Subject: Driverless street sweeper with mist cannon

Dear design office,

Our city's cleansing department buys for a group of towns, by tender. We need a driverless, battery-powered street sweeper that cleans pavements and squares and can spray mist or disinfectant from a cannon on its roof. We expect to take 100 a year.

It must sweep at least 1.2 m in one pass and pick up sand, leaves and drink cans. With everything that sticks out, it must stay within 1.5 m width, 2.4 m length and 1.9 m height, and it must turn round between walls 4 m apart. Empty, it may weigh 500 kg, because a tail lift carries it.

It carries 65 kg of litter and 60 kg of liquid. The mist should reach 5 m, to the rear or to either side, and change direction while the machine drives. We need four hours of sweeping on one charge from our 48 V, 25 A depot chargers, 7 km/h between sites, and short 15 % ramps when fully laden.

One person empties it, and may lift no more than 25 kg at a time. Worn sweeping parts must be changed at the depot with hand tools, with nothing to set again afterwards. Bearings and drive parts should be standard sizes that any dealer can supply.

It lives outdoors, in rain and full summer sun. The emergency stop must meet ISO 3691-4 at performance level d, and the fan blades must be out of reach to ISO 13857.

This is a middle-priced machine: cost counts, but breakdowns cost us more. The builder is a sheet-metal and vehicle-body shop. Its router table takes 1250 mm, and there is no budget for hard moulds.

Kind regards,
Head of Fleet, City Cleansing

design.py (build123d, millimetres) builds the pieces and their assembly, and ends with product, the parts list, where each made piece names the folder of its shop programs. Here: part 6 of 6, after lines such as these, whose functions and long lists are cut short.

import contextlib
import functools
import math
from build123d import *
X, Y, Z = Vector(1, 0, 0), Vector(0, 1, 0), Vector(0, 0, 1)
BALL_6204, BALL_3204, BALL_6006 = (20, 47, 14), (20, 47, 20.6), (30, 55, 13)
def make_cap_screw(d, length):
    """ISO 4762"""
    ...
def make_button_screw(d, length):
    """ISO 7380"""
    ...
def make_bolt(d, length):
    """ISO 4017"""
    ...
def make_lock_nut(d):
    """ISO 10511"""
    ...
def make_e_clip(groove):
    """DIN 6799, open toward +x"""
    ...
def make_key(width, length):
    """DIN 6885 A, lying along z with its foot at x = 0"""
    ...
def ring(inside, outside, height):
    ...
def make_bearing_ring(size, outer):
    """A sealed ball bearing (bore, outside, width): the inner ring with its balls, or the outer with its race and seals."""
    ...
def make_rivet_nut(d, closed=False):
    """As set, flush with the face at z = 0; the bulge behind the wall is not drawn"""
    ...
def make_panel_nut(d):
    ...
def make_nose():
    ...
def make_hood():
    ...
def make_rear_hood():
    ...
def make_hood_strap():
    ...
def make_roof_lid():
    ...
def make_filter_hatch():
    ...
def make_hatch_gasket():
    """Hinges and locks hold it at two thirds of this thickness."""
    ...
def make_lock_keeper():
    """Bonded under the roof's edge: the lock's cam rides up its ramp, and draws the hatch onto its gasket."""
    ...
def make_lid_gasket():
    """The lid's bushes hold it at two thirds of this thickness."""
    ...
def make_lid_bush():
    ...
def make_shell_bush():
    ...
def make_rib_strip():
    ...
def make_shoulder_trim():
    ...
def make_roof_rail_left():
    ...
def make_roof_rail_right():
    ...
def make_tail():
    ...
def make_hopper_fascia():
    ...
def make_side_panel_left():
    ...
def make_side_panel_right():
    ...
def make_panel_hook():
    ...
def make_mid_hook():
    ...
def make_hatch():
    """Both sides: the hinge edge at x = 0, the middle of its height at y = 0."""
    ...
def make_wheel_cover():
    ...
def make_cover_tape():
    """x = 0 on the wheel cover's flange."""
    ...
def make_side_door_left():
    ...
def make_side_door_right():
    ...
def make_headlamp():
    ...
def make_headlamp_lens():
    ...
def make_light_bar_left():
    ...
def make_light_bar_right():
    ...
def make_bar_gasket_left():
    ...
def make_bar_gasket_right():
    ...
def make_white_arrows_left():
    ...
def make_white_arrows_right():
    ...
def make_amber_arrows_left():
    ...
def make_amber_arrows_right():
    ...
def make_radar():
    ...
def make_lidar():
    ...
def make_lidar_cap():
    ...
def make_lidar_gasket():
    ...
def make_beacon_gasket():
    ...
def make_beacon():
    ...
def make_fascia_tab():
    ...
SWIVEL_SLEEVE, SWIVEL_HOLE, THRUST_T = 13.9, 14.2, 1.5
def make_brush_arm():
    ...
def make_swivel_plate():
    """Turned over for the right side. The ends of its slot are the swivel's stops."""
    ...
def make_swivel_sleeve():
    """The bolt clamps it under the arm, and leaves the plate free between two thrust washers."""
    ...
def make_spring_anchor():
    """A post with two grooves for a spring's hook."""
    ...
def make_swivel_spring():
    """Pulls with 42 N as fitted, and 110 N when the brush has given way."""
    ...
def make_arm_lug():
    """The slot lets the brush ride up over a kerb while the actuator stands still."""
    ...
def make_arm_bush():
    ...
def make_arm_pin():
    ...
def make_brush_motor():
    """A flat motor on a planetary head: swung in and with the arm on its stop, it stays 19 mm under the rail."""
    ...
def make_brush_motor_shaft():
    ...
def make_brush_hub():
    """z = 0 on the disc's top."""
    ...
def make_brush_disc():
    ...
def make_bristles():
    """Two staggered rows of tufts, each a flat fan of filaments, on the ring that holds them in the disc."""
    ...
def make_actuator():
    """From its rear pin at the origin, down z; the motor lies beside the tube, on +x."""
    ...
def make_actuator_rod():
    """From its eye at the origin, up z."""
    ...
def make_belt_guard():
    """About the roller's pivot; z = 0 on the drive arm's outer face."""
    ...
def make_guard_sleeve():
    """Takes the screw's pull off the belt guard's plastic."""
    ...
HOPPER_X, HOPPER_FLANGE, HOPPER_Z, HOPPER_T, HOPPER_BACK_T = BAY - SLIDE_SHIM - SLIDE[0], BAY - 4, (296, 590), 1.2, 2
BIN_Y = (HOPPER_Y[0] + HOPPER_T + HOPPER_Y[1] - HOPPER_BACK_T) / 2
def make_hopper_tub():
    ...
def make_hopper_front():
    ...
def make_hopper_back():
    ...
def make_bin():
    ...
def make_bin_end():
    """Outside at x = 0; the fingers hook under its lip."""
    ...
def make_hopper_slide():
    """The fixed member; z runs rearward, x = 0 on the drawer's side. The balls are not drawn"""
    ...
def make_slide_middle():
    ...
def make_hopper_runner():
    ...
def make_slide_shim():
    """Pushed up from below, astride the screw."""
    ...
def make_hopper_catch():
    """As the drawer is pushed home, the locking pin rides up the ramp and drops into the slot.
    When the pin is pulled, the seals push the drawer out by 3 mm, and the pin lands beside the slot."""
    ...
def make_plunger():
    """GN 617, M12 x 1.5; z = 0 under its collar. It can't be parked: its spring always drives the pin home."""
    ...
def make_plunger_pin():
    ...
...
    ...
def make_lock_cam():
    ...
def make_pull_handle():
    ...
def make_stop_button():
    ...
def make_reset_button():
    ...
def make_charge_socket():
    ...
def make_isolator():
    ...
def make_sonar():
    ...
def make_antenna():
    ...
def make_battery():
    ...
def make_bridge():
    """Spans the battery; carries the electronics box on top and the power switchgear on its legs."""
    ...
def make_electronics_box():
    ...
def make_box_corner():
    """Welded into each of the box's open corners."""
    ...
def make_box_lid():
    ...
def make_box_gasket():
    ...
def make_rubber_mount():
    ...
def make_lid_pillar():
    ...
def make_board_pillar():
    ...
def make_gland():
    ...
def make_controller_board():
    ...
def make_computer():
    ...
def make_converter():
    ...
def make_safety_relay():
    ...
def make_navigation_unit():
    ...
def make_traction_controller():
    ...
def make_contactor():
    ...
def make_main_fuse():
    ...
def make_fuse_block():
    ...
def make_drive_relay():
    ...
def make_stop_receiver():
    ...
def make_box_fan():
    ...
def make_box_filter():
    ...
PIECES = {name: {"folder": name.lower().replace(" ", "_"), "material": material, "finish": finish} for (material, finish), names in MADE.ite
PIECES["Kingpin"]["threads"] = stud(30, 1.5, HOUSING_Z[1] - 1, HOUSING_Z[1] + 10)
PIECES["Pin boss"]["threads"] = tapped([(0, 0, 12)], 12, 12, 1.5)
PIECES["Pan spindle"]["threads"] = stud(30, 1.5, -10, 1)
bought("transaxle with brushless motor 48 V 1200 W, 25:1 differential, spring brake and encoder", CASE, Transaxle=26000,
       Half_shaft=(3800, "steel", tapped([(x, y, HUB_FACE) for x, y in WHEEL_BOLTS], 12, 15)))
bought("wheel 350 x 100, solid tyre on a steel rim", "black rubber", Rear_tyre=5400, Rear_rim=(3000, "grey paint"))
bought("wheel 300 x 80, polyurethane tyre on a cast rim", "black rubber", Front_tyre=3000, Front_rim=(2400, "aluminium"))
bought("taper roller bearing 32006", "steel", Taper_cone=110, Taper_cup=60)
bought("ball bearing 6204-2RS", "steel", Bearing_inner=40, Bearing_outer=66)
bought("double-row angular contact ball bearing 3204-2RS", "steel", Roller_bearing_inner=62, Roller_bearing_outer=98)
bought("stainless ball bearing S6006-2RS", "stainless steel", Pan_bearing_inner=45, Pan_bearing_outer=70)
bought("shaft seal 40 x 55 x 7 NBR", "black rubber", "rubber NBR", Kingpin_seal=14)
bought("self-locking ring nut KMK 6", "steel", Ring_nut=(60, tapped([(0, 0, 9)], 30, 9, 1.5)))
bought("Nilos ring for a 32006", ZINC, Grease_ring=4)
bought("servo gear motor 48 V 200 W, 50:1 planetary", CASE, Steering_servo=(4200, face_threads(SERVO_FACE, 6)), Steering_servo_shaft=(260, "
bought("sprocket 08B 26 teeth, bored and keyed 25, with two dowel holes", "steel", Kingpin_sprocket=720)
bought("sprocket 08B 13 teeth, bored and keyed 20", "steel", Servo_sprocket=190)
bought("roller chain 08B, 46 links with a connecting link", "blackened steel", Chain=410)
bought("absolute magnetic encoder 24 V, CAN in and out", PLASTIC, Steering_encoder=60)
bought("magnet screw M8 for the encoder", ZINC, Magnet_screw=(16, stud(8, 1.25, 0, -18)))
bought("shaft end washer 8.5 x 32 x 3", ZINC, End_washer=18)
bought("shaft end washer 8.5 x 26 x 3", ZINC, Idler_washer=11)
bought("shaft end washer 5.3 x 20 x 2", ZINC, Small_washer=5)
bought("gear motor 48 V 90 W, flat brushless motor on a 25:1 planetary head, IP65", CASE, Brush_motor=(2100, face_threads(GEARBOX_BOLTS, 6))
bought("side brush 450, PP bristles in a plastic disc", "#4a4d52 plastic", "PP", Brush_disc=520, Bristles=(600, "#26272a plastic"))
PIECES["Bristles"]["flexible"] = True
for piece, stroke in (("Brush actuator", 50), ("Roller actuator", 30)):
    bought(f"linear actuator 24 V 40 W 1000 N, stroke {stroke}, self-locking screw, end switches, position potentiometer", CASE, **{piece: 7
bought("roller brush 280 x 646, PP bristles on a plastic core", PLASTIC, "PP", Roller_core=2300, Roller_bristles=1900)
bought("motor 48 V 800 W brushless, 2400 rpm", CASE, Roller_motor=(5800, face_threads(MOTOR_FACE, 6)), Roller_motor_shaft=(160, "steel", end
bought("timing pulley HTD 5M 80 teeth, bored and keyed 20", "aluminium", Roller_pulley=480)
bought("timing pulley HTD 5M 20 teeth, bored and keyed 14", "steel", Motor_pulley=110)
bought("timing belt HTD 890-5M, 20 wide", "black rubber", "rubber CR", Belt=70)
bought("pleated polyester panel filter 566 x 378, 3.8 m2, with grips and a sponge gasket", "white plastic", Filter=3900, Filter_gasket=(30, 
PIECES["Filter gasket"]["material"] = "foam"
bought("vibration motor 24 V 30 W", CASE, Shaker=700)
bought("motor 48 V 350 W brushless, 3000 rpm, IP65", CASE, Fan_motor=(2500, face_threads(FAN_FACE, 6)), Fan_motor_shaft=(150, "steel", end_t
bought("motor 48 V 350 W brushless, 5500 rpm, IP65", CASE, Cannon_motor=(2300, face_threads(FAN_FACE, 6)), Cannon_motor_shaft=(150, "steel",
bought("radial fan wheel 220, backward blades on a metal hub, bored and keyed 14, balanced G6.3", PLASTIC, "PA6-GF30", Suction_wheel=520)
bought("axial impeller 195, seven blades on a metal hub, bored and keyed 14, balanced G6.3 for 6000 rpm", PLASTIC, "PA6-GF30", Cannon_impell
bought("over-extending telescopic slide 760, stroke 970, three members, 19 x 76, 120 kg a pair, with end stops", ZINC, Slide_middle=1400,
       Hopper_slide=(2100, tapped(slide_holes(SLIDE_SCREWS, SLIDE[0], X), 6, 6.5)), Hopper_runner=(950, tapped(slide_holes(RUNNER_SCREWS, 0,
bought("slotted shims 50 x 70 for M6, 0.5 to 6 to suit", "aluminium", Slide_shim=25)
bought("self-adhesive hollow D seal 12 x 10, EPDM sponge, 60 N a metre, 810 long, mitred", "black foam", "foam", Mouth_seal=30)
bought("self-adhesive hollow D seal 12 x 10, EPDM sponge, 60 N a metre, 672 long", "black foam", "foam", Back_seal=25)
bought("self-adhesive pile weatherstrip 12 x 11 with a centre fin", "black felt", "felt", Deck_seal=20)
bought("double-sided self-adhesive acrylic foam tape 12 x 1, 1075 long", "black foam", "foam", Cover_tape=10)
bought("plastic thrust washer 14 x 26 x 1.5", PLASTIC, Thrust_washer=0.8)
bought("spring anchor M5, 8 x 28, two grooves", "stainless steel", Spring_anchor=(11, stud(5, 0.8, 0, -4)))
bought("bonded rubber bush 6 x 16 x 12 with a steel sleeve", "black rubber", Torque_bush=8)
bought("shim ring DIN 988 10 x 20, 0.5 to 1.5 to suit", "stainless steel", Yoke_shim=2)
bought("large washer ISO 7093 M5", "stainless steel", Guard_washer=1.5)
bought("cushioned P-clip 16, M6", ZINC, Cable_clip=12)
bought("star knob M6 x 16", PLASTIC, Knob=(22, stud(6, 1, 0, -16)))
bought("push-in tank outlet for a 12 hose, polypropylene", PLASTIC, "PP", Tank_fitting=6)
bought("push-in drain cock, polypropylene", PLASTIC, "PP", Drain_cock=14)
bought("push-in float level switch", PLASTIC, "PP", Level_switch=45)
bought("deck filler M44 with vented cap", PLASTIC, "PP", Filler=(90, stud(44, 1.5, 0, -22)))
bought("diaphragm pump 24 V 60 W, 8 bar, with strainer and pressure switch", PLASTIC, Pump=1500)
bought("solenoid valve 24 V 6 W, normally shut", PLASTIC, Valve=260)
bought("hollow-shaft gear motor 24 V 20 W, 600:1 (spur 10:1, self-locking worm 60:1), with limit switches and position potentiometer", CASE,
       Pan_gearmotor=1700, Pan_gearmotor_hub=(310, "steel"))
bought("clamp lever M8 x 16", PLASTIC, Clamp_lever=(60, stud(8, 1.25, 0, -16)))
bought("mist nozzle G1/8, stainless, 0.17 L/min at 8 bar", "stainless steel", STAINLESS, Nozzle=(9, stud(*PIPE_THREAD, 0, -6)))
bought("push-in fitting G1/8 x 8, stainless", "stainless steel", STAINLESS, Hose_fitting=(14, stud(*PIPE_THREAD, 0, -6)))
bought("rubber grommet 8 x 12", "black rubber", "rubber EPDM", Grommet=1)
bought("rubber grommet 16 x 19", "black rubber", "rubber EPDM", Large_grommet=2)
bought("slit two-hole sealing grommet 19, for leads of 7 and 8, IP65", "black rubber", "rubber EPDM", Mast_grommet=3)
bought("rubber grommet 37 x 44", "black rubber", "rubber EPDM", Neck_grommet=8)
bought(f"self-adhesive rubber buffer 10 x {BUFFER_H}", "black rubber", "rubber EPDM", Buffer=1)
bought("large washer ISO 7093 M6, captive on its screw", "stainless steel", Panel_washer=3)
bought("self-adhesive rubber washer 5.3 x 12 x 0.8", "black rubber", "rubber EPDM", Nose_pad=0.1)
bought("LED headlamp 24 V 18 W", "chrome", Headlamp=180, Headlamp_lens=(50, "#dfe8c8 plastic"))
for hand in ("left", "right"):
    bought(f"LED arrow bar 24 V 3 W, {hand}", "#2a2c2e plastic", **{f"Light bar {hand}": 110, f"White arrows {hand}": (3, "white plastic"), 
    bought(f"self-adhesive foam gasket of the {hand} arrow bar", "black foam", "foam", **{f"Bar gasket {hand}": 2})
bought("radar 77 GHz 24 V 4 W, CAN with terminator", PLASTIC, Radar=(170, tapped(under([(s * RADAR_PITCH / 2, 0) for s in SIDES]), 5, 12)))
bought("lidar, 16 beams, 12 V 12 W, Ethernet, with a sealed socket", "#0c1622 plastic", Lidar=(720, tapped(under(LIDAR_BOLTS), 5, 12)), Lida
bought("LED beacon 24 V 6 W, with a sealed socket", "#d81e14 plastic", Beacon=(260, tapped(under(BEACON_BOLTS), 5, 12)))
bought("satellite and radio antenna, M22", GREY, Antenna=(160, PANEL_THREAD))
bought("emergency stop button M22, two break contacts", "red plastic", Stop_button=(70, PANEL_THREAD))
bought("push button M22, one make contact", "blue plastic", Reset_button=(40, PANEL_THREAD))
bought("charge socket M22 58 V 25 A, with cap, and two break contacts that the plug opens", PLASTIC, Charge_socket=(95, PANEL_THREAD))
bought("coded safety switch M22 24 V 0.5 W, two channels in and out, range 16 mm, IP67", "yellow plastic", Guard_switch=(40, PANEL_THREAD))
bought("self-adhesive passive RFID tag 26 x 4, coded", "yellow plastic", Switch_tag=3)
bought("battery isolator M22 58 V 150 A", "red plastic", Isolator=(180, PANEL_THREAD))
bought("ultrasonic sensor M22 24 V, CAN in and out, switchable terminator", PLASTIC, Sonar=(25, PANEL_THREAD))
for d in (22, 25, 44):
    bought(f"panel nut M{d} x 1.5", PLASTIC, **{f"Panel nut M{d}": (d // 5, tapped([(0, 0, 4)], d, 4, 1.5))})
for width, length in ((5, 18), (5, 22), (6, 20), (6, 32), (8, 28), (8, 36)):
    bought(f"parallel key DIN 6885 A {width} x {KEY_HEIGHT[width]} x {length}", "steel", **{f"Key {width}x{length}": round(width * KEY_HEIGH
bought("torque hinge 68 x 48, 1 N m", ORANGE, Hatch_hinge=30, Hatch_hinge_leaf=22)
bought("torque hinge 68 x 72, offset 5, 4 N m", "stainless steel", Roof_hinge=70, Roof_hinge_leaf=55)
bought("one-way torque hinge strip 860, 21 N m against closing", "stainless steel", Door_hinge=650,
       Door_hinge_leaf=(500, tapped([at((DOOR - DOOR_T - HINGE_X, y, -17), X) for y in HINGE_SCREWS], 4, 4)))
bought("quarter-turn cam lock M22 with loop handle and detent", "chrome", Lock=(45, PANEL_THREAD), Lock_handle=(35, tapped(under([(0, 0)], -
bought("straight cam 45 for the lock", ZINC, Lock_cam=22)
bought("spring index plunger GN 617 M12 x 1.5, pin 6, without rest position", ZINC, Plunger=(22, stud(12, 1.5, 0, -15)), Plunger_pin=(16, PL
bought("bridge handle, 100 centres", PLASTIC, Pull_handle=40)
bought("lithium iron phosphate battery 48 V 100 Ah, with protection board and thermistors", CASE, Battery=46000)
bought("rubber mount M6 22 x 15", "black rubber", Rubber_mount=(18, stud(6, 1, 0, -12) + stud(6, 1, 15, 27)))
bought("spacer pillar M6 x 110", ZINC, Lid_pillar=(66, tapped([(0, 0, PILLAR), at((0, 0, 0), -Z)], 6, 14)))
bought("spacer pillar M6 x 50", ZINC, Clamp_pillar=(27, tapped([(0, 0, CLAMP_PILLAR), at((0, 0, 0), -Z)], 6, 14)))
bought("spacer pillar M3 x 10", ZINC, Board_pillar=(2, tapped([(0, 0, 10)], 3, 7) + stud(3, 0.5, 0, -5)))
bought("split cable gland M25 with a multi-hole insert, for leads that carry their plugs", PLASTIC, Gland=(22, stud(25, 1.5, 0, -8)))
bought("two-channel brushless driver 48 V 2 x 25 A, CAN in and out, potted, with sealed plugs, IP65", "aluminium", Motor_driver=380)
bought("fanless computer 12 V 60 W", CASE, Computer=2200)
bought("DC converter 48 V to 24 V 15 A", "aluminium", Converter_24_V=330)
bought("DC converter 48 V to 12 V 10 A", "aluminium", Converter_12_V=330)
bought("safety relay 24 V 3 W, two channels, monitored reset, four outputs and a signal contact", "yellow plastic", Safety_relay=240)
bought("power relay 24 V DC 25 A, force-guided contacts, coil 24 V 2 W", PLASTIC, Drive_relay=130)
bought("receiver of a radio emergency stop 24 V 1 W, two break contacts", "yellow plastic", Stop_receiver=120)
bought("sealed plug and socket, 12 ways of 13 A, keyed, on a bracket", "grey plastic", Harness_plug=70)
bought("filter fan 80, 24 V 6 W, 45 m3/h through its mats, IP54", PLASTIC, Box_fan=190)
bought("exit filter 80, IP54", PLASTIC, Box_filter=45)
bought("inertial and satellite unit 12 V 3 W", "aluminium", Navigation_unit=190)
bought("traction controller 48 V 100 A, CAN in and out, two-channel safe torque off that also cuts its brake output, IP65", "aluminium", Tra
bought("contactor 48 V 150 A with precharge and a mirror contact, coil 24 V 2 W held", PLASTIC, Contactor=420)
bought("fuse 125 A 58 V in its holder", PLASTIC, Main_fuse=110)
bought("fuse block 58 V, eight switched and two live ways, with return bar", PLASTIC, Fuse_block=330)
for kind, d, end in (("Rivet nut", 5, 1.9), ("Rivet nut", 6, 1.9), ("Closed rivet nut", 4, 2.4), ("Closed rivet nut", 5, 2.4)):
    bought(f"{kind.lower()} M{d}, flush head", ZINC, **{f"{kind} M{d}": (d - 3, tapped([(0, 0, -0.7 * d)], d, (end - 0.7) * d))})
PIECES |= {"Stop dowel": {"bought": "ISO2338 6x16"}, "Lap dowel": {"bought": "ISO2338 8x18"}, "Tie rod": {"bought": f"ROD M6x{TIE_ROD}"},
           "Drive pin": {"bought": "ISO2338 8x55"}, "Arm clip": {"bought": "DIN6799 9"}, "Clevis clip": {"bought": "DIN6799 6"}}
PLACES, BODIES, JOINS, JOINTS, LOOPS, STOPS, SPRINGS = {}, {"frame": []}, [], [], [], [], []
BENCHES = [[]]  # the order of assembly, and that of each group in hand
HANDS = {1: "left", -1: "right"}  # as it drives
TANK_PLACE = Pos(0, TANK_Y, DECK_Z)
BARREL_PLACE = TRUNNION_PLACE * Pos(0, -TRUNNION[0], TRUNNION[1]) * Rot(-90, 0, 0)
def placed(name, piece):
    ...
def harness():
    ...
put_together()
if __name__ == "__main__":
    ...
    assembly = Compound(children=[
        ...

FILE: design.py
        *placed("Clevis clip", make_e_clip(6)),  # Clevis clip
        *placed("Arm bush", make_arm_bush()),  # Arm bush
        *placed("Brush arm", make_brush_arm()),  # Brush arm
        *placed("Arm lug", make_arm_lug()),  # Arm lug
        *placed("Swivel sleeve", make_swivel_sleeve()),  # Swivel sleeve
        *placed("Thrust washer", ring(14, 26, THRUST_T)),  # Thrust washer
        *placed("Swivel plate", make_swivel_plate()),  # Swivel plate
        *placed("Bolt M8x30", make_bolt(8, 30)),  # Bolt M8x30
        *placed("Spring anchor", make_spring_anchor()),  # Spring anchor
        *placed("Swivel spring", make_swivel_spring()),  # Swivel spring
        *placed("Brush motor", make_brush_motor()),  # Brush motor
        *placed("Brush motor shaft", make_brush_motor_shaft()),  # Brush motor shaft
        *placed("Bolt M6x16", make_bolt(6, 16)),  # Bolt M6x16
        *placed("Key 6x32", make_key(6, 32)),  # Key 6x32
        *placed("Brush hub", make_brush_hub()),  # Brush hub
        *placed("Cap screw M6x45", make_cap_screw(6, 45)),  # Cap screw M6x45
        *placed("Arm pin", make_arm_pin()),  # Arm pin
        *placed("Arm clip", make_e_clip(9)),  # Arm clip
        *placed("Brush actuator", make_actuator()),  # Brush actuator
        *placed("Brush actuator rod", make_actuator_rod()),  # Brush actuator rod
        *placed("Brush disc", make_brush_disc()),  # Brush disc
        *placed("Bristles", make_bristles()),  # Bristles
        *placed("Belt guard", make_belt_guard()),  # Belt guard
        *placed("Guard sleeve", make_guard_sleeve()),  # Guard sleeve
        *placed("Panel washer", ring(6.4, 18, 1.6)),  # Panel washer
        *placed("Button screw M6x50", make_button_screw(6, 50)),  # Button screw M6x50
        *placed("Mouth seal", make_mouth_seal()),  # Mouth seal
        *placed("Back seal", make_back_seal()),  # Back seal
        *placed("Deck seal", make_deck_seal()),  # Deck seal
        *placed("Filter", make_filter()),  # Filter
        *placed("Filter gasket", make_filter_gasket()),  # Filter gasket
        *placed("Filter clamp", make_filter_clamp()),  # Filter clamp
        *placed("Clamp pillar", make_clamp_pillar()),  # Clamp pillar
        *placed("Shaker", make_shaker()),  # Shaker
        *placed("Fan plate", make_fan_plate()),  # Fan plate
        *placed("Fan scroll", make_fan_scroll()),  # Fan scroll
        *placed("Outlet guard", make_outlet_guard()),  # Outlet guard
        *placed("Fan motor", make_fan_motor()),  # Fan motor
        *placed("Fan motor shaft", make_fan_motor_shaft()),  # Fan motor shaft
        *placed("Button screw M6x12", make_button_screw(6, 12)),  # Button screw M6x12
        *placed("Key 5x22", make_key(5, 22)),  # Key 5x22
        *placed("Suction wheel", make_suction_wheel()),  # Suction wheel
        *placed("Fan spacer", make_fan_spacer()),  # Fan spacer
        *placed("Filter lid", make_filter_lid()),  # Filter lid
        *placed("Cap screw M6x90", make_cap_screw(6, 90)),  # Cap screw M6x90
        *placed("Grommet", make_grommet()),  # Grommet
        *placed("Knob", make_knob()),  # Knob
        *placed("Tank", make_tank()),  # Tank
        *placed("Large grommet", make_grommet(16, 19)),  # Large grommet
        *placed("Tank fitting", make_tank_fitting()),  # Tank fitting
        *placed("Drain cock", make_drain_cock()),  # Drain cock
        *placed("Level switch", make_level_switch()),  # Level switch
        *placed("Neck grommet", make_grommet(37, 44)),  # Neck grommet
        *placed("Tie rod", make_tie_rod()),  # Tie rod
        *placed("Tank bar", make_tank_bar()),  # Tank bar
        *placed("Tank pad", make_tank_pad()),  # Tank pad
        *placed("Cradle pad", make_cradle_pad()),  # Cradle pad
        *placed("Lock nut M6", make_lock_nut(6)),  # Lock nut M6
        *placed("Pump", make_pump()),  # Pump
        *placed("Cap screw M5x16", make_cap_screw(5, 16)),  # Cap screw M5x16
        *placed("Valve", make_valve()),  # Valve
        *placed("Battery", make_battery()),  # Battery
        *placed("Bridge", make_bridge()),  # Bridge
        *placed("Closed rivet nut M4", make_rivet_nut(4, closed=True)),  # Closed rivet nut M4
        *placed("Rubber mount", make_rubber_mount()),  # Rubber mount
        *placed("Traction controller", make_traction_controller()),  # Traction controller
        *placed("Contactor", make_contactor()),  # Contactor
        *placed("Main fuse", make_main_fuse()),  # Main fuse
        *placed("Fuse block", make_fuse_block()),  # Fuse block
        *placed("Stop receiver", make_stop_receiver()),  # Stop receiver
        *placed("Electronics box", make_electronics_box()),  # Electronics box
        *placed("Box corner", make_box_corner()),  # Box corner
        *placed("Gland", make_gland()),  # Gland
        *placed("Panel nut M25", make_panel_nut(25)),  # Panel nut M25
        *placed("Box fan", make_box_fan()),  # Box fan
        *placed("Box filter", make_box_filter()),  # Box filter
        *placed("Cap screw M4x16", make_cap_screw(4, 16)),  # Cap screw M4x16
        *placed("Computer", make_computer()),  # Computer
        *placed("Converter 24 V", make_converter()),  # Converter 24 V
        *placed("Converter 12 V", make_converter()),  # Converter 12 V
        *placed("Safety relay", make_safety_relay()),  # Safety relay
        *placed("Navigation unit", make_navigation_unit()),  # Navigation unit
        *placed("Drive relay", make_drive_relay()),  # Drive relay
        *placed("Board pillar", make_board_pillar()),  # Board pillar
        *placed("Controller board", make_controller_board()),  # Controller board
        *placed("Cap screw M3x6", make_cap_screw(3, 6)),  # Cap screw M3x6
        *placed("Lid pillar", make_lid_pillar()),  # Lid pillar
        *placed("Box lid", make_box_lid()),  # Box lid
        *placed("Box gasket", make_box_gasket()),  # Box gasket
        *placed("Cap screw M6x12", make_cap_screw(6, 12)),  # Cap screw M6x12
        *placed("Pan gearmotor", make_pan_gearmotor()),  # Pan gearmotor
        *placed("Pan gearmotor hub", make_pan_gearmotor_hub()),  # Pan gearmotor hub
        *placed("Torque bush", ring(6.4, *TORQUE_BUSH[:2])),  # Torque bush
        *placed("Cap screw M6x20", make_cap_screw(6, 20)),  # Cap screw M6x20
        *placed("Roof wedge", make_roof_wedge()),  # Roof wedge
        *placed("Mast gasket", make_mast_gasket()),  # Mast gasket
        *placed("Mast grommet", make_mast_grommet()),  # Mast grommet
        *placed("Hood", make_hood()),  # Hood
        *placed("Rear hood", make_rear_hood()),  # Rear hood
        *placed("Hood strap", make_hood_strap()),  # Hood strap
        *placed("Closed rivet nut M5", make_rivet_nut(5, closed=True)),  # Closed rivet nut M5
        *placed("Rib strip", make_rib_strip()),  # Rib strip
        *placed("Lidar", make_lidar()),  # Lidar
        *placed("Lidar gasket", make_lidar_gasket()),  # Lidar gasket
        *placed("Lidar cap", make_lidar_cap()),  # Lidar cap
        *placed("Bar gasket left", make_bar_gasket_left()),  # Bar gasket left
        *placed("Light bar left", make_light_bar_left()),  # Light bar left
        *placed("White arrows left", make_white_arrows_left()),  # White arrows left
        *placed("Amber arrows left", make_amber_arrows_left()),  # Amber arrows left
        *placed("Button screw M4x20", make_button_screw(4, 20)),  # Button screw M4x20
        *placed("Button screw M4x12", make_button_screw(4, 12)),  # Button screw M4x12
        *placed("Button screw M4x16", make_button_screw(4, 16)),  # Button screw M4x16
        *placed("Bar gasket right", make_bar_gasket_right()),  # Bar gasket right
        *placed("Light bar right", make_light_bar_right()),  # Light bar right
        *placed("White arrows right", make_white_arrows_right()),  # White arrows right
        *placed("Amber arrows right", make_amber_arrows_right()),  # Amber arrows right
        *placed("Beacon", make_beacon()),  # Beacon
        *placed("Beacon gasket", make_beacon_gasket()),  # Beacon gasket
        *placed("Shell bush", make_shell_bush()),  # Shell bush
        *placed("Lid bush", make_lid_bush()),  # Lid bush
        *placed("Roof lid", make_roof_lid()),  # Roof lid
        *placed("Lid gasket", make_lid_gasket()),  # Lid gasket
        *placed("Filter hatch", make_filter_hatch()),  # Filter hatch
        *placed("Hatch gasket", make_hatch_gasket()),  # Hatch gasket
        *placed("Roof hinge", make_roof_hinge()),  # Roof hinge
        *placed("Roof hinge leaf", make_roof_hinge_leaf()),  # Roof hinge leaf
        *placed("Lock keeper", make_lock_keeper()),  # Lock keeper
        *placed("Antenna", make_antenna()),  # Antenna
        *placed("Panel nut M22", make_panel_nut(22)),  # Panel nut M22
        *placed("Filler", make_filler()),  # Filler
        *placed("Panel nut M44", make_panel_nut(44)),  # Panel nut M44
        *placed("Nose pad", ring(5.3, 12, 0.8)),  # Nose pad
        *placed("Nose", make_nose()),  # Nose
        *placed("Radar", make_radar()),  # Radar
        *placed("Headlamp", make_headlamp()),  # Headlamp
        *placed("Headlamp lens", make_headlamp_lens()),  # Headlamp lens
        *placed("Shoulder trim", make_shoulder_trim()),  # Shoulder trim
        *placed("Roof rail left", make_roof_rail_left()),  # Roof rail left
        *placed("Roof rail right", make_roof_rail_right()),  # Roof rail right
        *placed("Tail", make_tail()),  # Tail
        *placed("Stop button", make_stop_button()),  # Stop button
        *placed("Reset button", make_reset_button()),  # Reset button
        *placed("Charge socket", make_charge_socket()),  # Charge socket
        *placed("Isolator", make_isolator()),  # Isolator
        *placed("Sonar", make_sonar()),  # Sonar
        *placed("Hopper tub", make_hopper_tub()),  # Hopper tub
        *placed("Hopper front", make_hopper_front()),  # Hopper front
        *placed("Hopper back", make_hopper_back()),  # Hopper back
        *placed("Hopper slide", make_hopper_slide()),  # Hopper slide
        *placed("Slide middle", make_slide_middle()),  # Slide middle
        *placed("Slide shim", make_slide_shim()),  # Slide shim
        *placed("Hopper runner", make_hopper_runner()),  # Hopper runner
        *placed("Bin", make_bin()),  # Bin
        *placed("Bin end", make_bin_end()),  # Bin end
        *placed("Hopper catch", make_hopper_catch()),  # Hopper catch
        *placed("Fascia horn", make_fascia_horn()),  # Fascia horn
        *placed("Fascia tab", make_fascia_tab()),  # Fascia tab
        *placed("Hopper fascia", make_hopper_fascia()),  # Hopper fascia
        *placed("Pull handle", make_pull_handle()),  # Pull handle
        *placed("Button screw M6x20", make_button_screw(6, 20)),  # Button screw M6x20
        *placed("Plunger", make_plunger()),  # Plunger
        *placed("Plunger pin", make_plunger_pin()),  # Plunger pin
        *placed("Side panel left", make_side_panel_left()),  # Side panel left
        *placed("Panel hook", make_panel_hook()),  # Panel hook
        *placed("Mid hook", make_mid_hook()),  # Mid hook
        *placed("Wheel cover", make_wheel_cover()),  # Wheel cover
        *placed("Cover tape", make_cover_tape()),  # Cover tape
        *placed("Button screw M6x8", make_button_screw(6, 8)),  # Button screw M6x8
        *placed("Hatch", make_hatch()),  # Hatch
        *placed("Hatch hinge", make_hatch_hinge()),  # Hatch hinge
        *placed("Hatch hinge leaf", make_hatch_hinge_leaf()),  # Hatch hinge leaf
        *placed("Button screw M4x10", make_button_screw(4, 10)),  # Button screw M4x10
        *placed("Lock", make_lock()),  # Lock
        *placed("Lock handle", make_lock_handle()),  # Lock handle
        *placed("Lock cam", make_lock_cam()),  # Lock cam
        *placed("Button screw M5x8", make_button_screw(5, 8)),  # Button screw M5x8
        *placed("Door hinge", make_door_hinge()),  # Door hinge
        *placed("Door hinge leaf", make_door_hinge_leaf()),  # Door hinge leaf
        *placed("Button screw M4x6", make_button_screw(4, 6)),  # Button screw M4x6
        *placed("Side door left", make_side_door_left()),  # Side door left
        *placed("Side panel right", make_side_panel_right()),  # Side panel right
        *placed("Side door right", make_side_door_right()),  # Side door right
        *placed("Pan housing", make_pan_housing()),  # Pan housing
        *placed("Pan bearing outer", make_bearing_ring(BALL_6006, outer=True)),  # Pan bearing outer
        *placed("Pan bearing inner", make_bearing_ring(BALL_6006, outer=False)),  # Pan bearing inner
        *placed("Pan spindle", make_pan_spindle()),  # Pan spindle
        *placed("Key 8x36", make_key(8, 36)),  # Key 8x36
        *placed("Pan foot", make_pan_foot()),  # Pan foot
        *placed("Mast sleeve", make_mast_sleeve()),  # Mast sleeve
        *placed("Cap screw M8x35", make_cap_screw(8, 35)),  # Cap screw M8x35
        *placed("Pedestal", make_pedestal()),  # Pedestal
        *placed("Yoke base", make_yoke_base()),  # Yoke base
        *placed("Yoke cheek", make_yoke_cheek()),  # Yoke cheek
        *placed("Motor disc", make_motor_disc()),  # Motor disc
        *placed("Vane", make_vane()),  # Vane
        *placed("Barrel", make_barrel()),  # Barrel
        *placed("Barrel flange", make_barrel_flange()),  # Barrel flange
        *placed("Mouth", make_mouth()),  # Mouth
        *placed("Intake collar", make_intake_collar()),  # Intake collar
        *placed("Barrel lug", make_barrel_lug()),  # Barrel lug
        *placed("Cannon motor", make_fan_motor()),  # Cannon motor
        *placed("Cannon motor shaft", make_fan_motor_shaft()),  # Cannon motor shaft
        *placed("Cannon impeller", make_cannon_impeller()),  # Cannon impeller
        *placed("Guard spacer", make_guard_spacer()),  # Guard spacer
        *placed("Finger screen", make_finger_screen()),  # Finger screen
        *placed("Guard", make_guard()),  # Guard
        *placed("Guard washer", ring(5.3, 15, 1.2)),  # Guard washer
        *placed("Button screw M5x45", make_button_screw(5, 45)),  # Button screw M5x45
        *placed("Throat screen", make_throat_screen()),  # Throat screen
        *placed("Nozzle ring", make_nozzle_ring()),  # Nozzle ring
        *placed("Nozzle boss", make_nozzle_boss()),  # Nozzle boss
        *placed("Ring post", make_ring_post()),  # Ring post
        *placed("Nozzle", make_nozzle()),  # Nozzle
        *placed("Hose fitting", make_hose_fitting()),  # Hose fitting
        *placed("Pivot spacer", make_pivot_spacer()),  # Pivot spacer
        *placed("Yoke shim", ring(10.1, 20, SHIM_T)),  # Yoke shim
        *placed("Bolt M10x55", make_bolt(10, 55)),  # Bolt M10x55
        *placed("Lock nut M10", make_lock_nut(10)),  # Lock nut M10
        *placed("Clamp lever", make_clamp_lever()),  # Clamp lever
    ])
    product = {
        "name": "Driverless street sweeper with mist cannon",
        "yearly": 100,
        "pieces": PIECES,
        "bodies": BODIES,
        "joins": JOINS,
        "joints": JOINTS,
        "loops": LOOPS,
        "stops": STOPS,
        "springs": SPRINGS,
        "couples": [{"follows": "steering servo", "drive": "steering", "between": ["Servo sprocket-1", "Kingpin sprocket-1"], "belt": "Chain-1"},
                    {"follows": "roller motor", "drive": "roller", "between": ["Motor pulley-1", "Roller pulley-1"], "belt": "Belt-1"}],
        # one motor turns both wheels through the differential, so each has half its torque
        "drives": [*({"joint": f"{hand} wheel", "by": ["Transaxle-1", f"Half shaft-{k}"], "rated": 45, "peak": 110, "speed": 720, "brake": True,
                      "with": f"{HANDS[-s]} wheel"} for k, (s, hand) in enumerate(HANDS.items(), 1)),
                   {"joint": "steering", "by": ["Steering servo-1", "Steering servo shaft-1"], "rated": 55, "peak": 140, "speed": 90},
                   *({"joint": f"{hand} brush", "by": [f"Brush motor-{k}", f"Brush motor shaft-{k}"], "rated": 6, "peak": 12, "speed": 600} for k, hand in enumerate(HANDS.values(), 1)),
                   # the lifts and the pan have no brake, but a screw or worm that locks itself
                   *({"joint": f"{part} lift", "by": [f"{piece}-{k}", f"{piece} rod-{k}"], "rated": 1000, "peak": 1500, "speed": 12, "brake": True}
                     for part, piece, k in (("roller", "Roller actuator", 1), ("left", "Brush actuator", 1), ("right", "Brush actuator", 2))),
                   {"joint": "roller", "by": ["Roller motor-1", "Roller motor shaft-1"], "rated": 12, "peak": 24, "speed": 3600},
                   {"joint": "suction fan", "by": ["Fan motor-1", "Fan motor shaft-1"], "rated": 1.1, "peak": 2.2, "speed": 18000},
                   {"joint": "cannon fan", "by": ["Cannon motor-1", "Cannon motor shaft-1"], "rated": 0.6, "peak": 1.2, "speed": 33000},
                   {"joint": "pan", "by": ["Pan gearmotor-1", "Pan gearmotor hub-1"], "rated": 15, "peak": 30, "speed": 30, "brake": True}],
        "tools": [{"on": "Hopper tub-1", "at": [0, BIN_Y, HOPPER_Z[0]], "payload_kg": 65}, {"on": "Tank-1", "at": TANK_PLACE.position, "payload_kg": 60}],
        "rolls": {"along": -Y, "wheels": [["left wheel", "Rear tyre-1"], ["right wheel", "Rear tyre-2"], ["front wheel", "Front tyre-1"]]},
        "bends": [[f"Bristles-{k}", "Nose-1"] for k in (1, 2)],
        "order": BENCHES[0],
        # 48 V, 100 A from the battery, through the 125 A fuse, the isolator and two contactors in series to the fuse block's switched ways: the traction
        #   controller (75 A at most; motor, brake and encoder in one cable), three front drivers (steering servo; roller, on both channels; both
        #   side brushes) and the rear driver (suction fan; cannon fan). A lead from the first contactor's input feeds the block's two live ways, and
        #   these the converters. The charge socket goes to the battery's own protected port. No pole is tied to the frame.
        # 24 V, 15 A from its converter to the controller board. Always on, each through its own resettable fuse: the safety relay (and through
        #   it the stop receiver, the guard switches and the coils of contactors and drive relay), the box's fan, beacon, headlamps, arrow bars and the two bus leads.
        # 24 V for drives, 11 A at most, from the board through the drive relay's contact and back: four current-limited bridges (three lift
        #   actuators and the pan motor, each with its potentiometer in a five-core lead) and the fused switches of pump, valve and shaker.
        # 12 V, 10 A from its converter to the computer, which feeds and reads the lidar and the navigation unit with its antenna.
        # CAN is one line, with 24 V beside it and a terminator at each end: radar, steering encoder, three front drivers, traction controller,
        #   board, computer, rear driver, left sonar, right sonar. The level switch has an input on the board.
        # In both channels of the safety relay lie in series: the two stop buttons, the radio stop, the guard switches of both doors, both side
        #   hatches and the hopper, and the charge socket's contacts, which its plug opens. The relay has an output for each contactor, one for the
        #   drive relay, and one for the traction controller's safe torque off, which also cuts the brake's coil. So every drive and the pump lose
        #   their power and the brake closes even with one contact welded (ISO 3691-4, PL d). It tells the board, and picks up again only on the
        #   reset button, whose loop runs through the mirror contacts of both contactors and the drive relay.
        "cables": harness(),
        "show": [{"move": {"left lift": 10, "right lift": 10, "roller lift": 21}, "seconds": 0.7},
                 {"light": True, "move": {"left lift": 0, "right lift": 0, "roller lift": 0, "tilt": -15}, "seconds": 0.8},
                 {"move": {"roll": 700, "left brush": 900, "right brush": 900, "roller": 1800, "suction fan": 3600, "cannon fan": 3600, "pan": 80}, "seconds": 2.2, "steady": True},
                 {"move": {"roll": 1200, "steering": 35, "left brush": 1800, "right brush": 1800, "roller": 3600, "suction fan": 7200, "cannon fan": 7200, "pan": -60}, "seconds": 2.2, "steady": True}],
        "carries": [{"on": [f"Bin-{k}" for k in range(1, 13)], "newtons": 640}, {"on": ["Tank-1"], "newtons": 590}],
        "spec": {"size": [1330, 2010, 1630], "grams": 380000,
                 "volts": 48, "watts": 1150, "run_hours": 4,  # the mean while it sweeps
                 "flows": [{"of": "air", "bar": 0.005, "in": (BARREL_PLACE * Pos(0, -78, 15)).position, "out": (BARREL_PLACE * Pos(0, 0, 395)).position, "bore": SCREEN_SLOT - 1},
                           {"of": "water", "bar": 8, "in": (BARREL_PLACE * Pos(*RING_INLET, RING_S - 26)).position, "out": (BARREL_PLACE * Pos(0, 0, RING_S) * NOZZLES[0] * Pos(0, 0, 21)).position, "bore": 0.8}]},
    }
